**Background**

Agronomy labs and farming colleges count plants, map weeds and log the air between crop rows on foot. They want a small four-wheel field rover with a sensor mast that they can order from a catalogue, carry to a plot and open up to change their own electronics.

**Goals**

- Drive between rows at 0.4 m/s or more, climb a 15 degree bank, and turn back within a 700 mm circle.
- Run 1.2 hours on a charge at 50 W.
- Carry two row cameras 250 to 350 mm above ground, the GNSS antenna above everything else, and a 3D lidar that sees ahead and to both sides.
- Let a user reach the electronics in the field without tools and without disturbing a sensor.
- Lose drive when the stop button is pressed or power fails, and stop after a front knock.
- Survive 250 N on the middle of the front, 120 N on a front corner, 15 N from a branch at the mast's top, and 100 N on the stop button.

**Constraints**

- 100 rovers a year.
- At most 500 mm long, 320 wide and 600 high; 5 kg; 25 mm of ground clearance.
- Rain, dew and mud; air up to 35 °C.
- Customers' software fixes these units: GNSS antenna, 68 mm, M8 socket; 3D lidar, 64 mm, two M3 12 apart; 2D lidar, 70 mm, four M3 at 40 x 52; stereo camera, 90 x 23 x 23, two M3 30 apart; multispectral camera, 60 x 30 x 45, two M3 30 apart; computer, 103 x 91, holes 86 x 58. A thermal camera, air and light sensors and two ultrasonic rangers come too.
- Tooling at most 20,000 dollars in all; made parts at most 1,200 dollars a rover.
- We assemble in house and buy from the usual regional trades: foundries, machinists, moulders, sheet metal, extruders, printers, rubber, coating and circuit assembly.

## Design

**Turning between the rows**

The 700 mm circle settles the steering. Steered wheels need knuckles and several shunts at a row's end. Four fixed wheels, each with its own motor, turn on the spot, so I skid-steer. The price is torque. At 4.5 kg each wheel carries 11 N. With a wheelbase of 190 mm, a track of 222 and a friction of 1, the wheel must push 11 x 95/146 = 7.2 N, or 0.47 N m at the 65 mm radius. Climbing 15 degrees with a tenth of the weight as rolling drag takes 44 x 0.36 x 0.065 / 4 = 0.26 N m. A 25 mm planetary gear motor rated at 0.6 N m covers both. Turning on a bank asks more, and draws on the 1.0 N m that the driver's current limit allows for short spells.

The motors lie across the body, 69 mm long with their encoders, and face each other with 11 mm between. The wheelbase leaves 165 mm between front and rear motor cases, and the 150 mm battery tray drops in there, low and central.

**A soft box on a hard skeleton**

A folded aluminium body in 2 mm sheet would have about half a kilogram more in its walls than a plastic one (0.137 m2), and would save perhaps 0.2 kg of plate inside. The difference takes most of my margin to 5 kg, and its seams would need sealing. An injection mould for a box this size would eat the tooling money. So the body is a tote, vacuum formed in polypropylene over one tool, with a 2 mm wall, 6 degrees of draft and a hoop welded under its flange. The lid is formed ASA, which stands sunlight.

Polypropylene creeps under a screw, so no structural screw clamps it. A 2 mm 5052 floor plate lies inside, with a tongue bent up at each end. Aluminium spacers, 32 mm long, pass through the end walls and join the tongues to 3 mm end brackets, which hold most of the sensors. The floor and drive screws pass through aluminium sleeves too. Foam gaskets round the sleeves and spacers do the sealing. Printed PA12 wedges and ribs take up the lean of the walls, and need none of the tooling money.

**Torque to the wheel, weight to the wall**

A wheel on the gearbox shaft would hang 37 mm out. Half the rover on one wheel, 22 N, gives 0.8 N m, or 128 MPa in a 4 mm shaft before any jolt, and all of it on the gearbox's small bearing. The wheel therefore has its own stainless axle in two 8 x 16 x 5 flanged bearings, 19.6 mm apart. Their turned housing nests inside the rim, so the outer bearing stands within 0.5 mm of the tyre's middle and takes nearly all the upright load.

Clamping axle and motor shaft together would put three supports on one line, and any offset would load the gearbox. An Oldham coupling passes the torque and lets the two stand 0.3 mm out of line. Its hub clamps on the shaft's flat, and a bronze disc slides between the hub's dogs and a tang on the axle. A turned cup centres motor and housing. Four sleeves, 17.3 mm long, carry the housing screws' pull from cup to motor bracket, metal to metal.

Four hundred rims a year justify a simple mould: PA6 with a 2.5 mm web, 1.5 mm ribs and 0.6 degrees of draft. The tyres are pressed natural rubber with 20 lugs in each of two rows, over foam rings, so a thorn cannot flatten them.

**A mast that people will lift by**

The mast stands behind the lid, so the lid comes off without touching a sensor. It is a 13 mm aluminium tube with a 1.5 mm wall. The branch's 15 N gives 5 N m at its foot. Someone will also pick the rover up by it: 44 N x 0.178 m = 7.8 N m. That is 56 MPa in the plain tube and about 90 at the lidar arm's cross hole, against some 240 at yield. The rear tongue's root is weaker: lifting brings it up to 44 N x 0.12 m / 50 mm3 = 106 MPa of 193, and the branch up to 15 N x 0.48 m / 50 mm3 = 144 MPa. It must be worked out for a jerk.

Stiffness is harder. The bare 3 mm shelf, 74 wide, would tilt about 1.8 mrad per N m over the 21 mm between plate and mast. The mast's nut therefore clamps a milled gusset under the shelf, with an arm 8 mm deep and a leg screwed down the bracket. I estimate a sway near 11.5 Hz, to be tested. Twenty lugs a turn beat at that rate at 0.23 m/s, so the controller ramps through 0.18 to 0.32 m/s without dwelling.

The antenna sits on top, with its lead inside the tube. The 3D lidar stands 67 mm ahead on an arm, and the row cameras sit on a crossbar at 305 mm. Other leads run down the outside under ties, through the shelf and into split glands, which close round a lead that already has its plugs.

A free-standing rover tips back at 8 N on the mast's top. The rear bracket's sheet therefore runs on down and back as a skid, 40 mm wide, whose end lies 146 mm behind the rear axle and 44 mm up. It clears the ground by 7 mm at the foot of a 15 degree bank, and lands when the rover has tipped 18 degrees. With the centre of mass some 130 mm up, the weight then holds 44 N x 0.20 m = 8.8 N m against the branch's 15 N x 0.48 m = 7.2 N m. The skid's end carries 31 N, which bends the sheet to about 45 MPa, against 193 at yield.

**A front that gives**

At 0.55 m/s the rover carries 0.68 J. The printed bumper slides 10 mm on two rods against light springs. The rods' guides flare, so it can also swing 4.6 degrees when struck at one end. Two polyurethane buffers take up the last 8 mm at 90 N each: 0.72 J on a straight-line curve, nearer 0.6 J for real foam, so a knock at full speed ends against the carrier's noses. Each microswitch is held shut at rest and opens after 1.2 mm, so no blow reaches it and a broken lead also stops the rover.

Each ranger sits in a cradle that stands 3 mm ahead of it. A 120 N corner blow bends the bar at its guide bore to about 30 MPa, against PA12's 48 or so. Two struts take the push from the bumper's carrier to the root of the floor plate's front tongue.

**Getting in, and keeping water out**

Four printed latches open by fingertip. The lid rises 15 mm and slides out sideways, from under the multispectral camera and the stop button. Computer, drivers and controller stand on a 3 mm polycarbonate deck. Two thumb screws free it, and its leads unplug on top.

A 40 mm fan blows in through a hooded filter. At half its free 11 m3/h, 35 W warms the air by about 19 K. Pressing stop, or losing power, drops a relay on each driver, which cuts off the bridges and shorts the motors as a brake.

Straight above the rear shelf the button would lie 82 mm behind the rear axle. An unheld rover would rear from about 50 N there, and swing its mast at whoever presses; the skid would stop it only after 18 degrees. So the button's printed box has a foot on the shelf and an arm that holds the button 56 mm further forward, 5 mm above the raised lid. Its lead runs back inside the arm and down through a bushing in the shelf.

**Putting it together**

Floor plate and motor brackets go in first. Each motor, coupling and axle is built into a cartridge on the bench and pushed in from outside, so a drive can be changed after unplugging its lead inside and taking off one wheel and four screws. The rear bracket is finished and wired before it is fitted. Battery, deck, bumper, wheels and lid follow.

**Check against the brief**

- Size: met. 482 mm long over the skid, 288 wide over the ranger cradles, 531 high.
- Mass: first budget 3.9 kg, about 4.52 with every fastener and bearing counted; inside 5 kg, to be weighed.
- Ground clearance: met, 30.5 mm under the bumper rods' washers.
- Turning: 561 mm on the spot, met on paper; drift on soil to be tested.
- Speed: 0.55 m/s unloaded; 0.4 in soil to be tested. Missed between rows while the controller slows to 0.15 m/s within 1 m of any plant; it must heed only its path.
- Bank: torque met for a straight climb, 0.26 of 0.6 N m; grip on wet soil to be tested.
- Running time: met on paper, 60 Wh from a 74 Wh pack.
- Sensor places: met, row cameras at 305 mm (250 to 350), antenna on top. The mast hides about 11 degrees behind the 3D lidar.
- Access without tools: met, by latches and thumb screws, with no sensor on lid or deck.
- Customers' units: met as drawn, M8 for the antenna, M3 at 12, 30, 30 and 40 x 52, computer 86 x 58.
- Stop and knock: the button and a lost supply cut the drive by relay, met on paper. A knock stops it through the controller, to be tested. On a slope the shorted motors let the rover creep; that stays open until they have holding brakes.
- 250 N in the middle and 120 N on a corner: to be tested. I estimate 170 MPa at the notches of the front tongue's root in the corner case, against 193 at yield.
- 15 N at the mast's top: met on paper for a branch that eases as the mast leans away, and to be tested, also at the rear tongue's root. Missed for a push that follows the mast down at the full 15 N: it brings about 1.25 J, the skid can stop some 0.25 J, and the rover goes over. It needs a sprung joint under the antenna that gives below 8 N.
- 100 N on the button: met on paper on level ground for a push on its middle, and to be tested. The button lies 26 mm behind the rear axle, so 100 N lifts with 2.6 N m, and the weight holds the front wheels down with 44 N x 95 mm = 4.2 N m. At its rear edge 100 N lifts with 3.8 N m, too close until the centre of mass is measured. The shelf stands it, 100 N x 42.5 mm / 111 mm3 = 38 MPa, and the arm bends to about 9 MPa at its foot. The foot's rear screw, pulled with 100 N x 42.5 / 23 = 185 N, needs a pull-out test. Missed nose up on a 15 degree bank: the button's top then lies 87 mm behind the point where the rear wheels stand, and the centre of mass only 58 mm ahead of it. A push straight down rears an unheld rover from 44 N x 58 / 87 = 29 N, and the mast swings back 18 degrees before the skid lands. The button must come at least 76 mm further forward.
- Rain, mud and 35 °C: to be tested. Only 2 mm separates tyre and wall near the top, so wet clay will rub there until the wheels are set further out, and the latches end 3 mm above the tread. Air inside reaches 35 + 19 = 54 °C before any sun, which pack and boards must stand.
- Cost: not costed; tools must be quoted against 20,000 dollars, made parts against 1,200. The formed body, laser-cut sheet and printed nylon serve it.

design.py (build123d, millimetres) builds the pieces and their assembly, and ends with product, the parts list, where each made piece names the folder of its shop programs. Its other words: bodies: what moves as one, the first standing still; joins: how the copies of a body hold; joints: a tree, each at 0 in the pose drawn; after: joints that move first; holds_by: the pair that keeps a setting, or hand, or load; stops: copies that meet at the end of a range; followers: pushed along until they touch; rolls: how it runs on the floor; springs: their two ends; cables: drawn only; order: each copy with the way it comes from, and how far; show: about six seconds of the product at work; comes_out: pulls right out; along: threaded on before the wire is fixed; bends: pressed aside as the other moves; limbs: a latch, tab or flap that bends as part of its piece; yearly: how many are made in a year; spec: the ratings, loads, sizes and flows of such a product; turn: leaves its place by turning; drives: what moves each axis. Part 1 of 5:

FILE: design.py
"""PRISM-X field rover: a latching tote on four driven wheels, with a sensor mast at the rear."""

import math

from build123d import *


RIGHT, LEFT, FRONT, REAR = (0, -1), (0, 1), (1, 0), (-1, 0)
SIDES = (-1, 1)
M3_CLEAR, M25_CLEAR, TAPPING_CLEAR, TAPPING_PILOT = 3.4, 2.9, 2.4, 1.7
CLINCH_HOLE, STUD_HOLE = 4.2, 3  # self-clinching M3 nuts and standoffs; studs
LEAD_IN = 0.4
WASHER_T, BONDED_SEAL_T = 0.5, 1
SLEEVE_D, SLEEVE_HOLE, SLEEVE_GRIP = 6, 6.5, 0.6  # metal carries each screw's pull through the tote, in a foam gasket that grips it

# Tote and lid
TOTE_Z, TOTE_H, WALL, DRAFT = 37.5, 110, 2, 6
FLOOR_L, FLOOR_W, FLOOR_CORNER, FLOOR_EDGE = 258, 158, 10, 7
FLANGE_L, FLANGE_W, FLANGE_CORNER, FLANGE_ROOT, FLANGE_EDGE = 298, 200, 28, 2, 1.3
WALL_OVER = 0.3  # room on the outside, where a formed wall comes out thicker
HOOP_T, HOOP_W = 3, 6
SLOPE = math.tan(math.radians(DRAFT))
FLANGE_Z = TOTE_Z + TOTE_H
LID_L, LID_W, LID_CORNER, LID_H, LID_WALL = 298, 200, 28, 12, 1.4
LID_SKIRT, LID_DRAFT, LID_BEVEL, LID_EDGE = 3.5, 3, 47, 4  # the bevel's angle is from upright
LEDGE_UP, LEDGE_DEEP, LEDGE_DRAFT, LEDGE_EDGE, GLUE_T = 2.7, 3.6, 15, 1, 0.1  # a seat for each latch's base
LAND_T, LAND_IN, LIP_T, LIP_DEEP, LIP_PLAY = 1.2, 2.8, 1, 8.5, 1  # the frame inside the lid
LAP_W, LAP_GAP = 8, 1  # its seam under the lid's roof, and the room there for elastic glue
GASKET_T, GASKET_W, GASKET_IN, GASKET_SQUEEZED = 4, 4, LAND_IN, 2.6  # soft foam, about 90 N in all
LID_Z = FLANGE_Z + GASKET_SQUEEZED
LID_LIFT = 15  # clear of the tote's mouth; it is then drawn off sideways, from under the multispectral camera and the stop button

# Latches: each hangs on the lid and hooks under the hoop; out and up are measured from the pin
LATCH_X, LATCH_W, LATCH_BEAD_W, LATCH_BEAD_R, LATCH_IN, LATCH_OUT = 70, 50, 44, 2, 1.1, 3.7
LATCH_FOOT_Z = 133  # the latch ends above the tyre
PIN_OUT, PIN_Z, PIN_D, PIN_L, PIN_WALL = 99.7, 155.5, 2, 12, 0.25  # ISO 8751
KNUCKLE_R, KNUCKLE_W, KNUCKLE_GAP, LATCH_HEEL, LATCH_OPENS = 2.1, 5, 0.4, 1.8, 79
HOOK_UP, HOOK_FLAT, HOOK_IN, HOOK_RAMP, HOOK_T = FLANGE_Z - WALL - HOOP_T - PIN_Z, -1, -5.6, 10, 3.2
SNAP_T, SNAP_W, SNAP_IN, BARB_H, SNAP_BENDS = 0.9, 10, -8.5, 1.5, 7
SNAP_UP = HOOK_UP - 0.2

# Wheels; z runs outward from the middle of the tyre
WHEELBASE, TYRE_D, TYRE_W = 190, 130, 43
AXLE_Z = TYRE_D / 2
CARCASS_D, SHOULDER_R, TYRE_WALL = 121, 8, 1.5
LUGS, LUG_W, LUG_L, LUG_GAP, LUG_EDGE, LUG_PHASE = 20, 11.5, 18.5, 2, 1.5, 2
FOAM_D, FOAM_BORE, FOAM_T, FOAM_RINGS, FOAM_HOLES, FOAM_HOLE = 115, 53, 10, 4, 10, 20
RIM_D, RIM_BORE, RIM_WEB, RIM_HUB_D, RIM_SEAT, RIM_RIB, RIM_BOSS_D, RIM_DRAFT = 54, 50.8, 2.5, 17.5, 9, 1.5, 7.2, 0.6
FACE_D, FACE_T, FACE_SCREWS, FACE_CIRCLE, FACE_PILOT = 62, 1.5, 5, 40, 1.5
BOLT_AF, BOLT_HEAD, BOLT_D, BOLT_L, BOLT_THREAD = 20, 3, 5, 11, 8.5

# Wheel drive
MOTOR_D, GEARBOX_L, CAN_L, ENCODER_L, MOTOR_HOLES = 25, 27, 31, 11, 17
MOTOR_BOSS, SHAFT_D, SHAFT_FLAT, SHAFT_L = 7, 4, 1.5, 12
BEARING_BORE, BEARING_D, BEARING_W, BEARING_FLANGE_D, BEARING_FLANGE = 8, 16, 5, 18, 1.1  # SF688-2RS
BEARING_SEAT = BEARING_D - 0.01  # M7
CONTACT_GRIP = 0.04  # by which sprung contacts hold a plug or a fuse
CUP_D, CUP_BORE, CUP_FLANGE, CUP_WEB, CUP_KEY_HOLE = 26, 24, 1.5, 2.5, 4
PILOT_PLAY = 0.03  # of the housing's spigot and the motor's boss, in the cup's H7 bores
HOUSING_D = CUP_BORE - PILOT_PLAY
HOUSING_FLANGE_D, HOUSING_FLANGE, HOUSING_SPIGOT, HOUSING_NOSE, HOUSING_CIRCLE, HOUSING_NOSE_D = 44, 2.5, 4.7, 17.7, 36, 19.5
HOUSING_SLEEVE_D, HOUSING_SLEEVE_HOLE, HOUSING_SLEEVE_EDGE = 5.5, 6, 0.1  # a sleeve on each housing screw, from the cup's flange to the motor bracket
WEDGE_D, WEDGE_T, WEDGE_BORE = 43, 3.4, 27
SEAL_EAR_D, SEAL_EAR_BLEND = 10, 3  # wedges and gaskets reach round each sleeve
WALL_GASKET_T, WALL_SEAL = 3, 4.25  # two foam rings fill each side of the outer wedge, squeezed 25 to 40% over a wall of 2 to 2.8 and wedges within 0.25
AXLE_AF, AXLE_HEX_L, AXLE_COLLAR_D, AXLE_COLLAR, AXLE_SEAL_D, V_RING_W = 12, 8, 17, 1.5, 10, 4.5
AXLE_TIP_D, AXLE_NIP, AXLE_RELIEF = 8, 0.15, (5.5, 3)  # the bolt squeezes the wheel by the nip, and then seats on the axle's tip
AXLE_TIP = TYRE_W / 2 + FACE_T - RIM_SEAT - AXLE_NIP
AXLE_TAP, AXLE_CORE, AXLE_END_PLAY = 13, 4.2, 0.1
AXLE_STUB, AXLE_MOUTH, AXLE_MOUTH_L = 4, 4.6, 20  # the end past the circlip, and its bore, in which the motor's shaft stands free
COUPLING_D, COUPLING_FLOAT = 17, 0.3  # an Oldham coupling passes torque only, and lets axle and motor stand this far out of line
DISC_T, DISC_ROOM, DISC_EYE, DISC_SLOT, DISC_CORNER, DISC_NOTCH = 3, 0.35, 4.8, (3.5, 10), 1.1, 2.5
TANG_PLAY, TANG_L, TANG_ROOT = 0.05, 3.2, 0.2
DOG_PLAY, DOG_H, DOG_IN = 0.08, 2.5, 5.5  # the play leaves room for the anodising
CLAMP_W, CLAMP_L, CLAMP_NOSE_D, CLAMP_PLAY, CLAMP_SLIT, CLAMP_HINGE = 4.8, 6.5, 8, 0.03, 0.8, 2.5
CLAMP_SCREW, CLAMP_SEAT, CLAMP_SCREW_Y, CLAMP_STEP_Y = (2.5, 8), 3, 5.3, 2.8
TANG_W, DOG_W = DISC_SLOT[0] - TANG_PLAY, DISC_NOTCH - DOG_PLAY
GROOVE_D, GROOVE_W, CIRCLIP_T = 7.6, 0.9, 0.8  # DIN 471, 8 x 0.8
AXLE_SHOULDER = -AXLE_COLLAR - V_RING_W
AXLE_GROOVE = AXLE_SHOULDER - HOUSING_SPIGOT - HOUSING_NOSE - 2 * BEARING_FLANGE - AXLE_END_PLAY
AXLE_END = AXLE_GROOVE - GROOVE_W - AXLE_STUB
WALL_AT_AXLE = FLOOR_W / 2 + (AXLE_Z - TOTE_Z) * SLOPE
WALL_LEVEL = WALL / math.cos(math.radians(DRAFT))  # the wall's thickness, measured level
BRACKET_OUT = WALL_AT_AXLE - WALL_LEVEL - WEDGE_T
CUP_OUT = WALL_AT_AXLE + 2 * WALL_SEAL + WEDGE_T
HOUSING_SLEEVE_L = CUP_OUT - BRACKET_OUT
HOUSING_OUT = CUP_OUT + CUP_FLANGE
AXLE_OUT = HOUSING_OUT + HOUSING_NOSE + BEARING_FLANGE - AXLE_SHOULDER
HALF_TRACK = AXLE_OUT - RIM_SEAT
CLAMP_FACE = SHAFT_L - DOG_H  # from the motor's face: the hub's dogs end flush with the shaft

# Floor plate, motor brackets and what stands on them
SHEET, SHEET_R = 2, 2
MOTOR_OUT = BRACKET_OUT - SHEET
PLATE_Z = TOTE_Z + WALL
PLATE_TOP = PLATE_Z + SHEET
PLATE_W, TONGUE_OUT, TONGUE_TOP, TONGUE_EDGE, FORK_W, FORK_Z = 144, 122, 141, 6, 52, 114
FLOOR_WINDOWS = [((0, 0), (116, 48)), ((86, 0), (36, 88)), ((-81, 0), (30, 64)), ((-38, 50), (40, 28)), ((18, 50), (24, 28)), ((-36, -50), (24, 28)), ((34, -50), (24, 28))]
TONGUE_WINDOWS = {REAR: (44, 56, 104), FRONT: (22, 52, 136)}  # width, foot and top
RETURN_L, RETURN_H = 88, 5  # the rear tongue's edges are bent forward, to bear the mast
BRACKET_W, FOOT_L, FOOT_HOLE, FOOT_PITCH = 46, 19, 12.5, 28
FOOT_OUT = BRACKET_OUT - SHEET - SHEET_R - FOOT_HOLE
FLOOR_SLEEVE_L, FLOOR_FLANGE_D, FLOOR_FLANGE, FLOOR_GASKET_T = 4, 11, 0.8, 3
BATTERY, BATTERY_LEADS, BATTERY_LEADS_UP, PAD_T = (145, 50, 35), (55, 59), 30, 2
TRAY_FLOOR, TRAY_H, TRAY_WALL, TRAY_EAR_Y, EAR_T = 3, 10, 2, 32, 2.5
TRAY_WINDOWS = [((0, 0), (40, 36)), *(((side * 59, 0), (18, 36)) for side in SIDES)]
STRAP_X, STRAP_W, STRAP_T = 35, 20, 1.4
BATTERY_Z = PLATE_TOP + TRAY_FLOOR + PAD_T
CONVERTER_AT, CONVERTER, CONVERTER_EARS = (-38, 51), (46, 32, 18), 54
CONVERTER_PLUGS = {"lidar": (-15, 8), "controller": (-5, 8), "computer": (5, 8), "input": (15, -8)}
BLOCK_AT, BLOCK, BLOCK_EARS = (18, 50), (30, 22, 18), 38
BLOCK_PLUGS = {"plus": (10.5, 5), "minus": (10.5, -5), "charger": (3.5, 5), "converter": (-10.5, 0), "left driver": (-3.5, 5), "right driver": (3.5, -5)}
FUSE_AT, FUSE_HOLDER, FUSE_EAR, FUSE_POLES = (66, 46), (12, 22, 18), -10, 17
RECEIVER_AT, RECEIVER, RECEIVER_HOLES, RECEIVER_PLUGS = (-36, -51), (43, 36), (36, 29), {"antenna": (-15, 0), "usb": (17, 0)}
IMU_AT, IMU, IMU_HOLES, IMU_PLUG, SOCKET_H = (6, -52), (26, 20), 20, (0, -6), 6
XT60_AT, XT60, XT60_L, XT60_HOLES, XT60_POLES, XT60_DEEP, XT60_TAGS, XT60_GRIP = (52, -47), (16, 8), 12, 28, 7.2, 7, 3, 12
PILLARS, PILLAR_H, STANDOFF_H, PCB = (136, 126), 50, 8, 1.6

# Deck and its boards
DECK_X, DECK_L, DECK_W, DECK_T, DECK_CORNER = -4, 216, 138, 3, 4
KEYHOLE_D, KEYHOLE_W, KEYHOLE_SLIDE = 7.5, 4.4, 7
DECK_Z = PLATE_TOP + PILLAR_H
DECK_TOP = DECK_Z + DECK_T
BOARD_Z = DECK_TOP + STANDOFF_H
WINDOW_AT, WINDOW = (66, 44), (28, 24)
DECK_VENTS = [((42, -17), (72, 70)), ((-62, 0), (66, 46)), ((-82, 47), (38, 18)), ((-82, -47), (38, 18)), ((95, 0), (10, 110)), ((2, 46), (80, 30)), ((-31, -46), (14, 28))]
COMPUTER_AT, COMPUTER, COMPUTER_HOLES, COMPUTER_HOLES_Y = (42, -9), (103, 91, 33), (86, 58), -8
USB_PORTS, ETHERNET_PORT, DC_PORT = [(x, z) for x in (-28, -10) for z in (5.5, 14)], (8, 8.5), (-43, 7)
COMPUTER_PLUGS, USB_SHELL, PLUG_GRIP = {"header": (-44.5, -15), "wireless": (-44.5, 8)}, (12, 4.5, 9), 17
HUB_AT, HUB, HUB_HOLES, HUB_TAP = (-31, -49), (32, 40, 12), 24, 7
HUB_PLUGS = {"receiver": (-4, -13.5), "multispectral": (-4, -4.5), "right camera": (-4, 4.5), "left camera": (-4, 13.5), "computer": (9, 9), "supply": (9, -9)}
DRIVER_AT, DRIVER, DRIVER_HOLES = (-82, 49), (60, 40), (52, 32)
DRIVER_PLUGS = {"supply": (24.5, -5), "motor a": (10.5, 15.5), "motor b": (-10.5, 15.5), "control": (-7.5, -16)}
CONTROLLER_AT, CONTROLLER, CONTROLLER_HOLES = (-62, 0), (100, 54), (80, 24)
CONTROLLER_PLUGS = {
    "left driver": (-35, 23), "air": (-16, 23), "lamp": (-7.5, 23), "stop": (0, 23), "left switch": (8.5, 23), "left ranger": (19, 23), "fan": (31, 22.5), "supply": (42, 22.5),
    "right driver": (-35, -23), "host": (-15.5, -23), "imu": (-5, -23), "right switch": (5, -23), "right ranger": (16, -23), "hub": (30, -23), "scanner": (41, -23),
}

# End brackets, their fixing and the cable entries
BRACKET_T, BRACKET_R, END_OUT = 3, 4, 154
BEND = BRACKET_T + BRACKET_R
REAR_W, REAR_FOOT_Z, SHELF_Z, SHELF_END = 74, 87, 177, -193
TAIL_W, TAIL_Z, TAIL_END, TAIL_CORNER, TAIL_BLEND = 40, 44, -241, 8, 4  # the rear bracket ends in a skid, which catches the rover when it tips back
FRONT_W, FRONT_TOP, FRONT_SHELF_Z, FRONT_SHELF_W, FRONT_SHELF_END, FRONT_FLARE = 48, 189.5, 62, 70, 228, 20
RIB_Y, RIB_Z, RIB_W, RIB_END, RIB_FOOT = {REAR: 31.5, FRONT: 17}, (94, 134), 10, 6, 27  # the brackets stand on ribs
RIB_WEB, RIB_TOE, RIB_GASKET_T, RIB_GASKET_SQUEEZED = 2.5, 12, 6, 4.1
SPACER_L, SPACER_TAP, SPACER_EDGE = END_OUT - TONGUE_OUT, 9, 0.3
STRUT_Y, STRUT_Z, STRUT_D = 29, 51, 10  # two more spacers, as struts, take the bumper's push and twist from its carrier to the floor plate
STRUT_ROOT_W, STRUT_SHOULDER_Z, STRUT_WAIST_Z = 94, 50, 66  # the front tongue's root, on which they stand
GUSSET_T, GUSSET_ARM, GUSSET_REACH, GUSSET_LEG, GUSSET_R = 12, 8, 28, (12, 6), 3  # a gusset braces the shelf under the mast
GUSSET_FOOT_Z, GUSSET_SCREW_Z, GUSSET_TAP, GUSSET_HOLE, GUSSET_CORNER = 94, (100, 134, 163), 8.5, 8.4, 2
PORT_D = 20  # the hole of each gland, outlet and switch; a USB or RJ45 plug passes it
GLAND_Y, GLAND_Z, GLAND_D, GLAND_H, GLAND_DEEP, GLAND_LANES = {REAR: 14, FRONT: 37}, 127, 24, 6, 5, 3.5
LEFT_GLAND_AT = 50, 76  # under the intake
GLAND_CABLES = {"Mast gland": (2, 2.8, 2, 1.6, 2, 2), "Stop gland": (2.4, 1.6, 1.8, 1.4), "Right gland": (2, 2.4, 2, 1.3, 1.3), "Left gland": (2, 2, 1.3, 1.3, 2.8)}
MAIN_SWITCH_AT, MAIN_SWITCH_D, MAIN_SWITCH_DEEP, MAIN_SWITCH_TAGS, ROCKER_D, ROCKER_TIPS = (-56, 85), 23, (14, 21), 7, 16, 10  # on the front wall
CHARGE_AT, CHARGE_D, CHARGE_FLANGE_D, CHARGE_DEEP, CHARGE_MOUTH = (-56, 110), 12, 16, (13, 17), 6.3  # for a 5.5 x 2.5 plug
PANEL_SEAL_T, PANEL_SEAL_SQUEEZED = 1, 0.8
GROMMET_D, GROMMET_Z, GROMMET_HOLE, GROMMET_BORE, GROMMET_LANES, SHELF_GROMMET_AT = 12, 127.5, 10, 7, 2.1, (-167.5, 14)
VENT_X, VENT_Z, VENT_D, VENT_T, VENT_GAP = -30, 112, 37, 1.5, 2
VENT_POST_D, VENT_POST_PITCH = 4.6, 20
OUTLETS_AT = [(FRONT, 0, 80), (REAR, -14, 100), (REAR, 14, 100), (REAR, -53, 100), (REAR, -53, 127)]  # sheltered by the end brackets and the rim
FAN_AT, FAN, FAN_T, FAN_HOLES, FAN_HOLE, FAN_BORE, FAN_HUB = (47, 118), 40, 10, 32, 3.5, 37.4, 21  # high in the front wall, inboard of the tyres
INTAKE_W, INTAKE_CORNER, INTAKE_HOLE, INTAKE_MOUTH, INTAKE_WALL, INTAKE_BARS, INTAKE_PILOT = 44, 4, 36, 12, 1.2, 11, 2.3
FILTER_D, FILTER_T, FILTER_GRIP = 39, 6, 0.8

# Mast and its sensors
MAST_X, MAST_D, MAST_TOP = -178, 13, 511
MAST_WALL, PLUG_COLLAR, PLUG_D, PLUG_L, PLUG_BORE = 1.5, 2, 9.9, 20, 4
PLUG_STUD_D, PLUG_STUD, PLUG_RUN_OUT, PLUG_FLAT, PLUG_FUNNEL_D = 8, 11, 1.9, 3.3, 8.2
FOOT_STUD = PLUG_STUD + GUSSET_ARM
MAST_Z = SHELF_Z + PLUG_COLLAR
MAST_L = MAST_TOP - PLUG_COLLAR - MAST_Z
TIE_Z, TIE_W, TIE_T, TIE_BULGE = {"upper": 452, "middle": 354, "lower": 236}, 2.5, 1, 1.7
ANTENNA_D, ANTENNA_H, DOME_D, DOME_TOP_D, DOME_H, ANTENNA_RELIEF = 68, 14, 46, 34, 5.5, 3
LIDAR_REACH, LIDAR_Z, LIDAR_D, LIDAR_BASE_H, LIDAR_WINDOW_H, LIDAR_CAP_H, LIDAR_PLUG = 67, 436.5, 64, 29, 22, 8, (38, 44)
ARM_BACK, ARM_END, ARM_W, ARM_T = 3, 70, 20, 6
ARM_SLOT, ARM_SLOT_W, ARM_HOLES, ARM_COUNTERBORE, ARM_TAP = (22, 47), 6, (52, 64), (6.4, 2), 9
SHIELD_AT, SHIELD_Z, PLATES, PLATE_PITCH, PLATE_H, PLATE_D, PLATE_STEP = (-192, 22), 344.7, 6, 7.5, 3.5, 38.4, 1.8
PLATE_SKIN, POST_D, POST_PITCH, SHIELD_TURN, PROBE_D, PROBE_L, ARM_PLATE = 1.6, 4.6, 15, 67, 6, 25, 2  # posts carry the plates
SHIELD_ARM_W, SHIELD_ARM_H, SHIELD_ARM_ROOT = 8, 8.5, 9.5
LIGHT_LEAD = (0, 9)
SHIELD_REACH = math.dist(SHIELD_AT, (MAST_X, 0))
SHIELD_TO_MAST = math.degrees(math.atan2(-SHIELD_AT[1], MAST_X - SHIELD_AT[0]))
SHIELD_ARM_Z = SHIELD_Z + ARM_PLATE * PLATE_PITCH + (PLATE_H + PLATE_PITCH) / 2
LIGHT_Z, LIGHT_D, LIGHT_H, DIFFUSER_D, DIFFUSER_H = 391.5, 22, 10, 16, 2.5
BAR_Z, BAR_W, BAR_H, CAMERA_OUT = 305, 12, 11, 66
BAR_HUB_D, BAR_BORE, BAR_LUG, BAR_LUG_W = 16.6, 13.1, 10.5, 13
BAR_SOCKET, BAR_SCREW_UP, BAR_TAP, BAR_GROOVE, BAR_GROOVE_FROM = 1.5, 2, 9, 3, 12
CAMERA, CAMERA_DEEP, CAMERA_EDGE, HOOD_D, HOOD_L = 30, 22, 3, 17, 6
CAMERA_BACK, CAMERA_WALL, MODULE, MODULE_HOLES, MODULE_Z, LENS_D, CASE_SCREW_Z = 3, 1.7, 24, 20, 9, 14, 6.5
PANE_D, PANE_T, PANE_SEAT, CASE_GASKET_T, CASE_GASKET_SQUEEZED = 14, 1, 1.4, 1.5, 1
ENTRY, CABLE_SEAL_L, CABLE_SEAL_GRIP, CABLE_SEAL_BORE, CABLE_SEAL_SLIT = (7, 4.8), 3, 0.5, 2, 0.2  # a window for a JST GH plug, 6.3 x 4.2

# On the rear shelf
STOP_AT, STOP_BOX, STOP_EDGE, BUTTON_D, BUTTON_H = (-177, -23), (27, 24.4, 52), 2.5, 24, 11
STOP_AHEAD, STOP_LIFT, STOP_FOOT, STOP_ARM, STOP_DUCT, STOP_LEAD_UP = 56, 5, 24, (16, 6, 21), (11, 8.5, 18.5), 11  # the button stands ahead of its foot, above the lid's way out; arm and duct: width, bottom and top
STOP_HOLE, STOP_NUT_AF, STOP_PANEL, STOP_SCREWS, STOP_TRAVEL, STOP_DEEP = 16.2, 18, 2, (9.5, 8.7), 2.5, 32  # 16 mm panel switch
CAMERA_POST_AT, CAMERA_POST, CAMERA_POST_TOP = (-180.5, -42.5), (8, 6), 275
POST_EAR = 9, 6, 5  # half its width at root and tip, and its end past the post's middle: it keeps the post 4 off the stop's box
MULTI_X, MULTI_Z, MULTI, MULTI_LENS_D, MULTI_LENS_PITCH = -171.5, 244, (60, 30, 45), 11, (18.5, 22)
MULTI_HOLES, POST_TAP = 30, 8
LAMP_AT, LAMP_D, LAMP_H, LAMP_DEEP = (-178, 21), 8, 8, 12
WHIP_AT, WHIP_L, SMA_HOLE, SMA_D, SMA_DEEP = (-166, 29), 100, 6.5, 6.35, 10

# Front sensors and bumper
STEREO, STEREO_Z, STEREO_HOLES = (23, 90, 23), 179.5, 30
THERMAL, THERMAL_Y, THERMAL_WALL, THERMAL_TAB_Y = 22, -26, 1.5, -31
THERMAL_FLOOR, THERMAL_PANE_D, THERMAL_PLUG = 1.2, 12, (5.5, 0, 4)
SCANNER_X, SCANNER_D, SCANNER_BASE, SCANNER_BASE_H, SCANNER_H, SCANNER_HOLES = 193, 70, 68, 17, 43, (40, 52)
SCANNER_TAP, SHELF_WINDOW, PLATE_WINDOW, PLATE_WINDOW_Z = 10.5, (42, 46), (22, 32), 89  # the front bracket's windows, under and behind the scanner
BUMPER_X, BUMPER_Z, BUMPER_L, BUMPER_H, BUMPER_T, BUMPER_EDGE = 224, 40.5, 246, 17, 13, 3.5
FACING_T, FACING_H, FACING_L, BUMPER_TRAVEL = 4, 13, 240, 10
GUIDE_Y, GUIDE_D, GUIDE_SOCKET, GUIDE_TAP, BUMPER_WEB, GUIDE_WASHER = 50, 6, 5, 8, 4, (20, 1)
BUMPER_POCKET = 76, 9, 9
CARRIER_BACK, CARRIER_TOP_T, CARRIER_T, CHEEK_Y, GUIDE_WALL, GUIDE_PLAY = 174, 4, 3, 36, 2, (0.8, 0.3)  # the play is across and upright
NOSE_Y, NOSE_W, BUFFER_Y, BUFFER_D, BUFFER_L = 62, 5.5, 71, 12, 18
SPRING_D, SPRING_WIRE, SPRING_COILS, SPRING_FITTED, SPRING_FREE = 9, 0.6, 7, 20, 31
CARRIER_FRONT = BUMPER_X - SPRING_FITTED
GUIDE_L = BUMPER_X + GUIDE_SOCKET - CARRIER_BACK
BUMPER_YAW = math.degrees(math.asin(BUMPER_TRAVEL / 2 / NOSE_Y))  # pushed at one end, until it meets a nose
SWITCH_GAP, SWITCH_HOLES, SWITCH_T = 8.7, 9.5, 6.4  # from its holes to the washer; it bottoms at 8.3, is on at 9.1 and off at 9.9
LEVER_HINGE, LEVER_L, LEVER_T, LEVER_LIFT, LEVER_TRAVEL, SWITCH_TAGS, SWITCH_TAG_END = (-8.6, 7.6), 16, 0.3, 12.5, 10.5, (-8, 0.8, 8), -9.3
LEVER_HELD = math.degrees(math.asin((SWITCH_GAP - LEVER_HINGE[1] - LEVER_T / 2) / LEVER_L))
SWITCH_X, SWITCH_Y = CARRIER_BACK + SWITCH_GAP, GUIDE_Y + LEVER_HINGE[0] + LEVER_L
SWITCH_Z = BUMPER_Z + (GUIDE_D + GUIDE_PLAY[1]) / 2 + GUIDE_WALL
RANGER_X, RANGER_Y, RANGER_Z, RANGER, CAN_D, CAN_H, CAN_PITCH = 224, 120, 68, (45, 20), 16, 12, 26
STEM_Y, STEM_W, STEM_R, RANGER_POST, RANGER_HOLES = 110, 18, 3, (10, 9), 12  # a stem carries it
CRADLE_PLAY, CRADLE_WALL, CRADLE_FLOOR, CRADLE_LEAD, CRADLE_R = 0.4, 2.8, 4, 3, 8  # a cradle stands ahead of and beside its cans, and takes the knocks


def rod(d, z0, z1, mode=Mode.ADD):
    with Locations((0, 0, (z0 + z1) / 2)):
        Cylinder(d / 2, abs(z1 - z0), mode=mode)


def bore(d, z0, z1):
    rod(d, z0, z1, Mode.SUBTRACT)


def block(x0, x1, y0, y1, z0, z1, mode=Mode.ADD):
    with Locations(((x0 + x1) / 2, (y0 + y1) / 2, (z0 + z1) / 2)):
        Box(abs(x1 - x0), abs(y1 - y0), abs(z1 - z0), mode=mode)


def slab(length, width, z0, z1, mode=Mode.ADD):
    block(-length / 2, length / 2, -width / 2, width / 2, z0, z1, mode)


def section(*points):
    """A half section (radius, z), to revolve about Z."""
    with BuildSketch(Plane.XZ) as half:
        Polygon(*points, align=None)
    return half.sketch


def hexagon(across_flats, z=0):
    with BuildSketch(Plane.XY.offset(z)) as shape:
        RegularPolygon(across_flats / 2, 6, major_radius=False)
    return shape.sketch


def d_shape(d, flat):
    """A circle with a flat toward +x."""
    with BuildSketch() as shape:
        Circle(d / 2)
        with Locations((flat + d / 2, 0)):
            Rectangle(d, d, mode=Mode.SUBTRACT)
    return shape.sketch


def level(builder, z):
    """The edges that lie at one height."""
    return builder.edges().filter_by(lambda e: abs(e.bounding_box().min.Z - z) + abs(e.bounding_box().max.Z - z) < 1e-3)


def grid(pitch, centre=(0, 0)):
    return [(centre[0] + i * pitch[0] / 2, centre[1] + j * pitch[1] / 2) for i in SIDES for j in SIDES]


def polar(radius, angle):
    return radius * math.cos(math.radians(angle)), radius * math.sin(math.radians(angle))


def facing(way, along, z, out=0):
    """A frame whose z points out along way and whose y points up."""
    outward = Vector(*way, 0)
    across = Vector(0, 0, 1).cross(outward)
    return Location(Plane(outward * out + across * along + Vector(0, 0, z), across, outward))


def wall_out(way, z):
    """From the middle of the tote to the outside of a wall, at height z."""
    return (FLOOR_L if way[0] else FLOOR_W) / 2 + (z - TOTE_Z) * SLOPE


def on_wall(way, along, z):
    """A frame on the outside of a leaning wall, square to it."""
    return facing(way, along, z, wall_out(way, z)) * Rot(DRAFT, 0, 0)


FLIP = Rot(180, 0, 0)
WHEEL_NAMES = ("front right", "rear right", "front left", "rear left")
CORNERS = ((RIGHT, 1), (RIGHT, -1), (LEFT, -1), (LEFT, 1))
AXLES = [facing(way, end * WHEELBASE / 2, AXLE_Z) for way, end in CORNERS]
LATCHES = [facing(way, end * LATCH_X, PIN_Z, PIN_OUT) for way, end in CORNERS]
VENT, INTAKE = on_wall(RIGHT, VENT_X, VENT_Z), on_wall(FRONT, *FAN_AT)
OUTLETS = [on_wall(*spot) for spot in OUTLETS_AT]
ON_MAIN_SWITCH, ON_CHARGE = on_wall(FRONT, *MAIN_SWITCH_AT), on_wall(FRONT, *CHARGE_AT)
GLANDS = [*(on_wall(REAR, side * GLAND_Y[REAR], GLAND_Z) for side in SIDES), on_wall(FRONT, -GLAND_Y[FRONT], GLAND_Z), on_wall(FRONT, *LEFT_GLAND_AT)]
RIBS = [facing(way, side * RIB_Y[way], 0) for way in (REAR, FRONT) for side in SIDES]
STRUTS = [facing(FRONT, side * STRUT_Y, STRUT_Z) for side in SIDES]
WALL_AT_STRUT = wall_out(FRONT, STRUT_Z)
HOUSING_HOLES = [polar(HOUSING_CIRCLE / 2, 45 + 90 * k) for k in range(4)]
FACE_HOLES = [polar(FACE_CIRCLE / 2, 90 + 360 / FACE_SCREWS * k) for k in range(FACE_SCREWS)]
FOAM_HOLES_AT = [polar((FOAM_D + RIM_D) / 4, 360 / FOAM_HOLES * k) for k in range(FOAM_HOLES)]
FOOT_HOLES = [(x, way[1] * FOOT_OUT) for way, end in CORNERS for x in (-way[1] * end * WHEELBASE / 2 + side * FOOT_PITCH / 2 for side in SIDES)]
VENT_POSTS = [(side * VENT_POST_PITCH / 2, side * VENT_POST_PITCH / 2) for side in SIDES]
FAN_POSTS = [(side * FAN_HOLES / 2, side * FAN_HOLES / 2) for side in SIDES]
STUDS = [
    *((0, side * TRAY_EAR_Y) for side in SIDES),
    *((CONVERTER_AT[0] + side * CONVERTER_EARS / 2, CONVERTER_AT[1]) for side in SIDES),
    *((BLOCK_AT[0] + side * BLOCK_EARS / 2, BLOCK_AT[1]) for side in SIDES),
    (FUSE_AT[0] + FUSE_EAR, FUSE_AT[1]),
    *((XT60_AT[0] + XT60_L / 2, XT60_AT[1] + side * XT60_HOLES / 2) for side in SIDES),
]
FLOOR_SCREWS = FOOT_HOLES + grid(PILLARS)
LOW_STANDOFFS = grid(RECEIVER_HOLES, RECEIVER_AT) + [(IMU_AT[0] + side * IMU_HOLES / 2, IMU_AT[1]) for side in SIDES]
DECK_STANDOFFS = [
    *grid(COMPUTER_HOLES, (COMPUTER_AT[0], COMPUTER_AT[1] + COMPUTER_HOLES_Y)),
    *grid(CONTROLLER_HOLES, CONTROLLER_AT),
    *(spot for side in SIDES for spot in grid(DRIVER_HOLES, (DRIVER_AT[0], side * DRIVER_AT[1]))),
]
HUB_SCREWS = [(HUB_AT[0] + side * HUB_HOLES / 2, HUB_AT[1]) for side in SIDES]
REAR_PILLARS, FRONT_PILLARS = grid(PILLARS)[:2], grid(PILLARS)[2:]
STOP_HOLES = [(side * STOP_SCREWS[0], side * STOP_SCREWS[1]) for side in SIDES]
SHIELD_POSTS = [(side * POST_PITCH / 2, 0) for side in SIDES]
MODULE_SCREWS = [(side * MODULE_HOLES / 2, side * MODULE_HOLES / 2) for side in SIDES]
# Every hole in the tote: a frame on the outer face whose z points out, and the diameter.
TOTE_HOLES = [
    *((axle * Pos(0, 0, WALL_AT_AXLE), WEDGE_BORE) for axle in AXLES),
    *((axle * Pos(x, y, WALL_AT_AXLE + y * SLOPE), HOUSING_SLEEVE_HOLE) for axle in AXLES for x, y in HOUSING_HOLES),
    *((Pos(x, y, TOTE_Z) * FLIP, SLEEVE_HOLE) for x, y in FLOOR_SCREWS),
    *((rib * Pos(0, z, wall_out(REAR, z)), SLEEVE_HOLE) for rib in RIBS for z in RIB_Z),
    *((strut * Pos(0, 0, WALL_AT_STRUT), SLEEVE_HOLE) for strut in STRUTS),
    *((port, PORT_D) for port in (*GLANDS, *OUTLETS, VENT, ON_MAIN_SWITCH)),
    *((VENT * Pos(*post), VENT_POST_D + 0.4) for post in VENT_POSTS),
    (INTAKE, INTAKE_HOLE),
    *((INTAKE * Pos(*post), M3_CLEAR) for post in FAN_POSTS),
    (ON_CHARGE, CHARGE_D + 0.2),
]


# Body


def tote_form(inset):
    """The solid that the tote's outside (inset 0) or inside (inset WALL) bounds, down from its flange."""
    narrower = inset / math.cos(math.radians(DRAFT)) - inset * SLOPE
    top = TOTE_H - WALL + inset
    with BuildPart() as form:
        with BuildSketch(Plane.XY.offset(inset)):
            RectangleRounded(FLOOR_L - 2 * narrower, FLOOR_W - 2 * narrower, FLOOR_CORNER - narrower)
        extrude(amount=top - inset, taper=-DRAFT)
        fillet(level(form, inset), FLOOR_EDGE - inset)
        mouth = level(form, top)
        with Locations((0, 0, top)):
            slab(2 * FLANGE_L, 2 * FLANGE_W, 0, 10)
        fillet(level(form, top).filter_by(lambda e: any((e.center() - m.center()).length < 0.01 for m in mouth)), FLANGE_ROOT + inset)
    return form.part


def make_tote():
    with BuildPart() as tote:
        add(tote_form(0))
        add(tote_form(WALL), mode=Mode.SUBTRACT)
        with BuildSketch():
            RectangleRounded(FLANGE_L, FLANGE_W, FLANGE_CORNER)
        extrude(amount=TOTE_H, mode=Mode.INTERSECT)
        chamfer(tote.faces().filter_by(Plane.XY).sort_by(Axis.Z)[-2].outer_wire().edges(), FLANGE_EDGE)
        for d in sorted({d for _, d in TOTE_HOLES}):
            with Locations(*(Pos(0, 0, -TOTE_Z) * place for place, size in TOTE_HOLES if size == d)):
                bore(d, -2 * WALL - 1, WALL + 1)
    return tote.part


def flange_ring(inset, width, thickness):
    with BuildPart() as ring:
        with BuildSketch():
            for step, mode in ((inset, Mode.ADD), (inset + width, Mode.SUBTRACT)):
                RectangleRounded(FLANGE_L - 2 * step, FLANGE_W - 2 * step, FLANGE_CORNER - step, mode=mode)
        extrude(amount=thickness)
    return ring.part


def make_rim_hoop():
    return flange_ring(0, HOOP_W, HOOP_T)


def make_lid_gasket():
    return flange_ring(GASKET_IN, GASKET_W, GASKET_T)


def ledge_room(inset):
    """The dent for a latch's base; y points outward from the lid's edge."""
    wider = inset / math.cos(math.radians(LEDGE_DRAFT))
    with BuildPart() as room:
        with BuildSketch():
            RectangleRounded(LATCH_W + 0.6 + 2 * wider, 2 * (LEDGE_DEEP + wider), 1 + wider)
        extrude(amount=LID_H + 1, taper=-LEDGE_DRAFT)
        split(bisect_by=Plane.XY.offset(LEDGE_UP - inset))
        fillet(level(room, LEDGE_UP - inset), LEDGE_EDGE / 2 + inset)
    return room.part


def lid_form(inset):
    """The solid that the lid's outside (inset 0) or inside (inset LID_WALL) bounds."""
    narrower = inset / math.cos(math.radians(LID_DRAFT))
    turn = math.radians(LID_BEVEL - LID_DRAFT) / 2
    knee = LID_SKIRT - inset * math.sin(math.radians(LID_DRAFT) + turn) / math.cos(turn)
    with BuildPart() as form:
        with BuildSketch():
            RectangleRounded(LID_L - 2 * narrower, LID_W - 2 * narrower, LID_CORNER - narrower)
        extrude(amount=knee, taper=LID_DRAFT)
        extrude(form.faces().sort_by(Axis.Z)[-1], amount=LID_H - inset - knee, taper=LID_BEVEL)
        fillet(level(form, knee) + level(form, LID_H - inset), LID_EDGE - inset)
        with Locations(*(Location((end * LATCH_X, side * LID_W / 2), 90 - side * 90) for end in SIDES for side in SIDES)):
            add(ledge_room(inset), mode=Mode.SUBTRACT)
        if inset < LEDGE_EDGE:
            fillet(form.edges(Select.NEW), LEDGE_EDGE - inset)
    return form.part


def make_lid():
    with BuildPart() as lid:
        add(lid_form(0))
        add(lid_form(LID_WALL), mode=Mode.SUBTRACT)
    return lid.part


def make_lid_frame():
    """Closes the lid's rim to a box: a land for the gasket, a lip that nests in the tote's mouth, and a lap under the roof.

    The lid's four dents seat on the land. Polyurethane sealant fills the lap, which any length of lid fits, and the 1.3 round the land's edge."""
    grow = (LID_Z - LIP_DEEP - TOTE_Z) * SLOPE - WALL_LEVEL - LIP_PLAY
    top = LID_H - LID_WALL - LAP_GAP
    with BuildPart() as frame:
        with BuildSketch():
            RectangleRounded(LID_L - 2 * LAND_IN, LID_W - 2 * LAND_IN, LID_CORNER - LAND_IN)
        extrude(amount=LAND_T)
        for step, height, mode in ((grow, top, Mode.ADD), (grow - LIP_T, top - LIP_T, Mode.SUBTRACT), (grow - LAP_W, top, Mode.SUBTRACT)):
            with BuildSketch(Plane.XY.offset(-LIP_DEEP)):
                RectangleRounded(FLOOR_L + 2 * step, FLOOR_W + 2 * step, FLOOR_CORNER + step)
            extrude(amount=LIP_DEEP + height, mode=mode)
    return frame.part


def make_latch():
    """Pressed home, its hook cams the lid down until it stands under the pins, and a tongue clicks in behind the hoop. A fingertip behind the bead opens it."""
    foot, between = LATCH_FOOT_Z - PIN_Z, LATCH_W / 2 - KNUCKLE_W
    ramp_end = HOOK_UP - (HOOK_FLAT - HOOK_IN - 0.6) * math.tan(math.radians(HOOK_RAMP))
    hoop = FLANGE_W / 2 - HOOP_W - PIN_OUT - 0.05
    with BuildPart() as latch:
        with BuildSketch(Plane.ZY) as side:
            Polygon((LATCH_IN, foot), (LATCH_OUT, foot), (LATCH_OUT, KNUCKLE_R), (0, KNUCKLE_R), (0, -KNUCKLE_R), (LATCH_IN, -KNUCKLE_R), align=None)
            fillet(side.vertices().filter_by(lambda v: v.X > LATCH_OUT - 0.1 and v.Y > 0), 1.5)
            fillet(side.vertices().filter_by(lambda v: v.Y < foot + 0.1), 1)
            Circle(KNUCKLE_R)
            Polygon((LATCH_IN, HOOK_UP - HOOK_T), (LATCH_IN, HOOK_UP), (HOOK_FLAT, HOOK_UP), (HOOK_IN + 0.6, ramp_end), (HOOK_IN, ramp_end - 0.6), (HOOK_IN, HOOK_UP - HOOK_T + 1), align=None)
        extrude(amount=LATCH_W / 2, both=True)
        with Locations(Location((0, foot + LATCH_BEAD_R + 0.2, LATCH_OUT - 0.4), (0, 90, 0))):
            rod(2 * LATCH_BEAD_R, -LATCH_BEAD_W / 2, LATCH_BEAD_W / 2)
        block(-SNAP_W / 2 - 0.6, SNAP_W / 2 + 0.6, foot, HOOK_UP, SNAP_IN, LATCH_IN, Mode.SUBTRACT)
        with BuildSketch(Plane.ZY):  # the tongue and its barb
            Polygon((LATCH_IN, SNAP_UP - SNAP_T), (LATCH_IN, SNAP_UP), (hoop, SNAP_UP), (hoop - 0.85, SNAP_UP + BARB_H), (hoop - 1.25, SNAP_UP + BARB_H), (SNAP_IN, SNAP_UP - 0.4),
                    (SNAP_IN, SNAP_UP - SNAP_T), align=None)
        extrude(amount=SNAP_W / 2, both=True)
        block(-between, between, 0, KNUCKLE_R, -KNUCKLE_R, LATCH_HEEL, Mode.SUBTRACT)  # room for the base; the heel that is left stops it open
        with Locations(Rot(0, 90, 0)):
            bore(2 * (KNUCKLE_R + KNUCKLE_GAP), -between, between)
            bore(PIN_D + 0.2, -LATCH_W, LATCH_W)
        block(-between, between, -KNUCKLE_R, 0, -KNUCKLE_R, LATCH_IN, Mode.SUBTRACT)
    return latch.part

def make_latch_base():
    """Glued into the lid's dent, onto whose floor the latch presses it."""
    floor = LID_Z + LEDGE_UP + GLUE_T - PIN_Z
    wall = lambda up: LID_W / 2 - LEDGE_DEEP + GLUE_T - (PIN_Z + up - LID_Z) * math.tan(math.radians(LEDGE_DRAFT)) - PIN_OUT
    with BuildPart() as base:
        with BuildSketch(Plane.ZY) as side:
            Polygon((wall(floor), floor), (0, floor), (0, KNUCKLE_R), (wall(KNUCKLE_R), KNUCKLE_R), align=None)
            fillet(side.vertices().group_by(Axis.Y)[0].sort_by(Axis.X)[0], LEDGE_EDGE)
            Circle(KNUCKLE_R)
        extrude(amount=LATCH_W / 2 - KNUCKLE_W - KNUCKLE_GAP, both=True)
        with Locations(Rot(0, 90, 0)):
            for end in SIDES:
                bore(PIN_D, end * (LATCH_W / 2 - PIN_L - 1), end * LATCH_W)
    return base.part


def make_vent_cap():
    """Stands off the wall on a hood, so that air leaves downward only."""
    with BuildPart() as cap:
        rod(VENT_D, VENT_GAP, VENT_GAP + VENT_T)
        chamfer(level(cap, VENT_GAP + VENT_T), LEAD_IN)
        with BuildSketch(Plane.XY.offset(VENT_GAP)):
            Circle(VENT_D / 2 - 0.5)
            Circle(VENT_D / 2 - 2, mode=Mode.SUBTRACT)
            Rectangle(VENT_D, VENT_D, align=(Align.CENTER, Align.MAX), mode=Mode.SUBTRACT)
        extrude(amount=WALL_OVER - VENT_GAP)
        with Locations(*VENT_POSTS):
            rod(VENT_POST_D + 2, WALL_OVER, VENT_GAP)
            rod(VENT_POST_D, 0.1 - WALL, VENT_GAP)
            bore(TAPPING_PILOT, -WALL, VENT_GAP + 0.7)
    return cap.part


FILTER_OUT = WALL_OVER + INTAKE_WALL


def make_intake_hood():
    """Open below only. The filter is pressed into a pocket on its grille, clear of the fan, and is picked out from below."""
    rim = FILTER_OUT + FILTER_T
    front = rim + INTAKE_MOUTH + INTAKE_WALL
    with BuildPart() as hood:
        with BuildSketch(Plane.XY.offset(WALL_OVER)):
            RectangleRounded(INTAKE_W, INTAKE_W, INTAKE_CORNER)
        extrude(amount=front - WALL_OVER)
        chamfer(level(hood, front), LEAD_IN)
        with BuildSketch(Plane.XY.offset(rim)):
            with Locations((0, -INTAKE_W / 2)):
                RectangleRounded(INTAKE_W - 2 * INTAKE_WALL, 2 * (INTAKE_W - INTAKE_WALL), INTAKE_CORNER - INTAKE_WALL)
        extrude(amount=INTAKE_MOUTH, mode=Mode.SUBTRACT)
        block(-INTAKE_W, INTAKE_W, -INTAKE_W, INTAKE_CORNER - INTAKE_W / 2, rim, front, Mode.SUBTRACT)
        bore(FILTER_D - FILTER_GRIP, FILTER_OUT, rim)
        bore(INTAKE_HOLE, 0, FILTER_OUT)
        with GridLocations(INTAKE_BARS, 0, 3, 1):
            slab(INTAKE_WALL, INTAKE_HOLE + 2, WALL_OVER, FILTER_OUT)
        with Locations(*FAN_POSTS):
            bore(INTAKE_PILOT, 0, rim)
    return hood.part


def make_vent_filter():
    with BuildPart() as pad:
        rod(FILTER_D, 0, FILTER_T)
    return pad.part


# Wheels


def tyre_room():
    """The hollow of the tyre, with the openings that the beads bound."""
    with BuildPart() as room:
        rod(CARCASS_D - 2 * TYRE_WALL, TYRE_WALL - TYRE_W / 2, TYRE_W / 2 - TYRE_WALL)
        fillet(room.edges().filter_by(GeomType.CIRCLE), SHOULDER_R - TYRE_WALL)
        rod(RIM_D, -TYRE_W / 2, TYRE_W / 2)
    return room.part


def tyre_form():
    with BuildPart() as lug:
        with BuildSketch(Plane.XY.offset(-LUG_L / 2)):
            with Locations((TYRE_D / 2, 0)):
                Rectangle(TYRE_D - CARCASS_D + 2 * SHOULDER_R - 4, LUG_W)
            Circle(TYRE_D / 2, mode=Mode.INTERSECT)
        extrude(amount=LUG_L)
        fillet(lug.edges().filter_by(lambda e: e.center().X > CARCASS_D / 2 - SHOULDER_R + 3), LUG_EDGE)
    with BuildPart() as form:
        rod(CARCASS_D, -TYRE_W / 2, TYRE_W / 2)
        fillet(form.edges().filter_by(GeomType.CIRCLE), SHOULDER_R)
        with Locations(*(Location((0, 0, row * (LUG_L + LUG_GAP) / 2), (0, 0, LUG_PHASE + 360 / LUGS * k)) for row in SIDES for k in range(LUGS))):
            add(lug.part)
    return form.part


def make_tyre():
    with BuildPart() as tyre:
        add(tyre_form())
        add(tyre_room(), mode=Mode.SUBTRACT)
    return tyre.part


def make_tyre_foam():
    with BuildPart() as ring:
        rod(FOAM_D, 0, FOAM_T)
        bore(FOAM_BORE, 0, FOAM_T)
        with Locations(*FOAM_HOLES_AT):
            bore(FOAM_HOLE, 0, FOAM_T)
    return ring.part


def make_rim():
    side, draft = TYRE_W / 2, math.tan(math.radians(RIM_DRAFT))
    back, web = -side - FACE_T, side - RIM_WEB
    with BuildPart() as rim:
        revolve(section((RIM_BORE / 2 + draft * (web - back), back), (FACE_D / 2, back), (FACE_D / 2, -side), (RIM_D / 2 + draft * (TYRE_W - 0.8), -side), (RIM_D / 2, side - 0.8),
                        (RIM_D / 2 - 0.8, side), (0, side), (0, RIM_SEAT), (RIM_HUB_D / 2, RIM_SEAT), (RIM_HUB_D / 2 + 2 * draft * (web - RIM_SEAT), web), (RIM_BORE / 2, web)), Axis.Z)
        with BuildSketch(Plane.XY.offset(web)):  # ribs
            with PolarLocations((RIM_HUB_D + RIM_BORE) / 4, FACE_SCREWS, 90):
                Rectangle((RIM_BORE - RIM_HUB_D) / 2 + 2, RIM_RIB)
        extrude(amount=RIM_SEAT + 2 - web, taper=2 * RIM_DRAFT)
        with BuildSketch(Plane.XY.offset(web)):
            with Locations(*FACE_HOLES):
                Circle(RIM_BOSS_D / 2)
        extrude(amount=RIM_SEAT + 4 - web, taper=2 * RIM_DRAFT)
        fillet(level(rim, web), RIM_RIB / 2)
        with Locations(*FACE_HOLES):
            bore(3.5, side - 6.5, side)  # M2.5 insert
        extrude(hexagon(AXLE_AF + 0.3, RIM_SEAT), amount=side - RIM_SEAT, taper=RIM_DRAFT, mode=Mode.SUBTRACT)
        revolve(section((0, RIM_SEAT), (AXLE_AF / 2 + 0.7, RIM_SEAT), (0, RIM_SEAT + AXLE_AF / 2 + 0.7)), Axis.Z, mode=Mode.SUBTRACT)  # lead-in
    return rim.part


def make_wheel_face():
    with BuildPart() as face:
        rod(AXLE_AF - 0.2, -FACE_PILOT, 0)
        rod(FACE_D, 0, FACE_T)
        chamfer(level(face, FACE_T) + level(face, -FACE_PILOT), LEAD_IN)
        bore(AXLE_TIP_D + 0.4, -FACE_PILOT, FACE_T)
        with Locations(*FACE_HOLES):
            bore(M25_CLEAR, 0, FACE_T)
    return face.part


def make_wheel_bolt():
    corner = BOLT_AF / math.sqrt(3)
    with BuildPart() as bolt:
        extrude(hexagon(BOLT_AF), amount=BOLT_HEAD)
        revolve(section((0, 0), (corner + 0.5, 0), (corner + 0.5, BOLT_HEAD - 1), (corner - 0.5, BOLT_HEAD), (0, BOLT_HEAD)), Axis.Z, mode=Mode.INTERSECT)
        rod(BOLT_D, -BOLT_L, 0)
        chamfer(level(bolt, -BOLT_L), 0.5)
    return bolt.part


def make_axle():
    """Its two bearings alone carry it."""
    journal, collar, tip, mouth, flat = BEARING_BORE / 2, AXLE_COLLAR_D / 2, AXLE_TIP_D / 2, AXLE_MOUTH / 2, TANG_W / 2
    with BuildPart() as axle:
        revolve(section((0, AXLE_END), (journal - LEAD_IN, AXLE_END), (journal, AXLE_END + LEAD_IN), (journal, AXLE_GROOVE - GROOVE_W), (GROOVE_D / 2, AXLE_GROOVE - GROOVE_W),
                        (GROOVE_D / 2, AXLE_GROOVE), (journal, AXLE_GROOVE), (journal, AXLE_SHOULDER), (AXLE_SEAL_D / 2 - 0.2, AXLE_SHOULDER), (AXLE_SEAL_D / 2, AXLE_SHOULDER + 0.2),
                        (AXLE_SEAL_D / 2, -AXLE_COLLAR), (collar, -AXLE_COLLAR), (collar, AXLE_HEX_L - 3), (collar - 3, AXLE_HEX_L), (tip, AXLE_HEX_L), (tip, AXLE_TIP - 0.3),
                        (tip - 0.3, AXLE_TIP), (0, AXLE_TIP)), Axis.Z)
        with BuildSketch():
            Circle(AXLE_COLLAR_D)
            RegularPolygon(AXLE_AF / 2, 6, major_radius=False, mode=Mode.SUBTRACT)
        extrude(amount=AXLE_HEX_L, mode=Mode.SUBTRACT)
        bore(BOLT_D, AXLE_TIP - AXLE_TAP, AXLE_TIP)
        bore(AXLE_RELIEF[0], AXLE_TIP - AXLE_RELIEF[1], AXLE_TIP)
        bore(AXLE_CORE, AXLE_END, AXLE_TIP)
        revolve(section((0, AXLE_END), (mouth + 0.3, AXLE_END), (mouth, AXLE_END + 0.3), (mouth, AXLE_END + AXLE_MOUTH_L), (0, AXLE_END + AXLE_MOUTH_L + 0.8)), Axis.Z, mode=Mode.SUBTRACT)
        with BuildSketch(Plane.XZ) as flats:
            Polygon((flat - LEAD_IN, AXLE_END), (BEARING_BORE, AXLE_END), (BEARING_BORE, AXLE_END + TANG_L), (flat, AXLE_END + TANG_L), (flat, AXLE_END + LEAD_IN), align=None)
            fillet(flats.vertices().group_by(Axis.Y)[-1].sort_by(Axis.X)[0], TANG_ROOT)
            mirror(about=Plane.YZ)
        extrude(amount=BEARING_BORE, both=True, mode=Mode.SUBTRACT)
    return axle.part


ON_CLAMP_SCREW = Location((CLAMP_SEAT, CLAMP_SCREW_Y, -CLAMP_W / 2), (0, 90, 0))


def dog_pair(width, inner):
    """Two round-ended fingers along x, which reach from beyond the coupling's rim in to a radius."""
    with BuildSketch() as pair:
        with PolarLocations(COUPLING_D / 2, 2):
            SlotOverall(COUPLING_D - 2 * inner, width)
    return pair.sketch


def make_coupling_hub():
    """Its screw draws the slit D bore onto the flat and the back of the motor's shaft."""
    rim, nose = COUPLING_D / 2, CLAMP_NOSE_D / 2
    with BuildPart() as hub:
        extrude(dog_pair(DOG_W, DOG_IN), amount=DOG_H)
        chamfer(level(hub, DOG_H), LEAD_IN)
        rod(COUPLING_D, 0, DOG_H, Mode.INTERSECT)
        revolve(section((0, -CLAMP_L), (nose, -CLAMP_L), (nose, -CLAMP_W), (rim, -CLAMP_W), (rim, 0), (0, 0)), Axis.Z)
        extrude(d_shape(SHAFT_D + CLAMP_PLAY, SHAFT_FLAT + CLAMP_PLAY / 2), amount=-CLAMP_L, mode=Mode.SUBTRACT)
        revolve(section((0, -CLAMP_L), (SHAFT_D / 2 + LEAD_IN, -CLAMP_L), (0, SHAFT_D / 2 + LEAD_IN - CLAMP_L)), Axis.Z, mode=Mode.SUBTRACT)
        block(-CLAMP_SLIT / 2, CLAMP_SLIT / 2, CLAMP_HINGE - rim, rim, -CLAMP_L, 0, Mode.SUBTRACT)
        block(CLAMP_SEAT, rim, CLAMP_STEP_Y, rim, -CLAMP_L, 0, Mode.SUBTRACT)
        with Locations(ON_CLAMP_SCREW):
            bore(M25_CLEAR, -CLAMP_SEAT, 0)
            bore(CLAMP_SCREW[0], -COUPLING_D, 0)
    return hub.part


def make_coupling_disc():
    """Floats between hub and axle, in lithium grease: its notches slide along the hub's dogs, and its slot, square to them, along the axle's tang."""
    with BuildPart() as disc:
        rod(COUPLING_D, 0, DISC_T)
        bore(DISC_EYE, 0, DISC_T)
        with BuildSketch():
            RectangleRounded(*DISC_SLOT, DISC_CORNER)
        extrude(amount=DISC_T, mode=Mode.SUBTRACT)
        extrude(dog_pair(DISC_NOTCH, DOG_IN - COUPLING_FLOAT), amount=DISC_T, mode=Mode.SUBTRACT)
    return disc.part


CUP_L = CUP_OUT - MOTOR_OUT
MOTOR_SCREWS = [(side * MOTOR_HOLES / 2, 0) for side in SIDES]


def make_motor_cup():
    """Centres the motor's boss and the housing's spigot on one axis. Its end enters the motor bracket, and its flange seats on the four sleeves."""
    body, flange, inside, top = CUP_D / 2, HOUSING_FLANGE_D / 2, CUP_BORE / 2, CUP_L + CUP_FLANGE
    with BuildPart() as cup:
        revolve(section((MOTOR_BOSS / 2 + 0.3, 0), (body - LEAD_IN, 0), (body, LEAD_IN), (body, CUP_L), (flange, CUP_L), (flange, top), (inside + LEAD_IN, top),
                        (inside, top - LEAD_IN), (inside, CUP_WEB), (MOTOR_BOSS / 2, CUP_WEB), (MOTOR_BOSS / 2, 0.3)), Axis.Z)
        with Locations(*MOTOR_SCREWS, *HOUSING_HOLES):
            bore(M3_CLEAR, 0, top)
        with Locations(Location((0, CLAMP_SCREW_Y, CLAMP_FACE - CLAMP_W / 2), (0, 90, 0))):  # the key reaches the coupling's screw here, on the dry side of the gaskets
            bore(CUP_KEY_HOLE, 0, CUP_D)
    return cup.part


def make_bearing_housing():
    body, nose, seat, flange = HOUSING_D / 2, HOUSING_NOSE_D / 2, BEARING_SEAT / 2, HOUSING_FLANGE_D / 2
    with BuildPart() as housing:
        revolve(section((seat + 0.3, -HOUSING_SPIGOT), (body - LEAD_IN, -HOUSING_SPIGOT), (body, LEAD_IN - HOUSING_SPIGOT), (body, 0), (flange - LEAD_IN, 0), (flange, LEAD_IN),
                        (flange, HOUSING_FLANGE - LEAD_IN), (flange - LEAD_IN, HOUSING_FLANGE), (nose + 2, HOUSING_FLANGE), (nose, HOUSING_FLANGE + 2), (nose, HOUSING_NOSE - LEAD_IN),
                        (nose - LEAD_IN, HOUSING_NOSE), (seat + 0.3, HOUSING_NOSE), (seat, HOUSING_NOSE - 0.3), (seat, 0.3 - HOUSING_SPIGOT)), Axis.Z)
        with Locations(*HOUSING_HOLES):
            bore(M3_CLEAR, 0, HOUSING_FLANGE)
    return housing.part


def make_housing_sleeve():
    """Carries a housing screw's pull from the cup's flange to the motor bracket, metal to metal, so that wall and gaskets only seal."""
    with BuildPart() as sleeve:
        rod(HOUSING_SLEEVE_D, 0, HOUSING_SLEEVE_L)
        chamfer(sleeve.edges().filter_by(GeomType.CIRCLE), HOUSING_SLEEVE_EDGE)
        bore(M3_CLEAR, 0, HOUSING_SLEEVE_L)
    return sleeve.part


def seal_outline(d):
    """A circle with an ear round each housing sleeve."""
    with BuildSketch() as shape:
        Circle(d / 2)
        with Locations(*HOUSING_HOLES):
            Circle(SEAL_EAR_D / 2)
        fillet(shape.vertices().filter_by(lambda v: abs(math.hypot(v.X, v.Y) - d / 2) < 0.01 and abs(v.Y) > 1), SEAL_EAR_BLEND)
    return shape.sketch


def make_wall_wedge():
    """One on each side of the leaning wall takes up its draft; the inner one drops in thin edge first."""
    with BuildPart() as wedge:
        extrude(seal_outline(WEDGE_D), amount=2 * WEDGE_T)
        split(bisect_by=Plane((0, 0, WEDGE_T), z_dir=(0, -SLOPE, 1)), keep=Keep.BOTTOM)
        bore(WEDGE_BORE, 0, 2 * WEDGE_T)
        with Locations(*HOUSING_HOLES):
            bore(HOUSING_SLEEVE_HOLE, 0, 2 * WEDGE_T)
        with Locations((0, WEDGE_D / 2)):  # marks the thick side
            bore(3, 0, 2 * WEDGE_T)
    return wedge.part
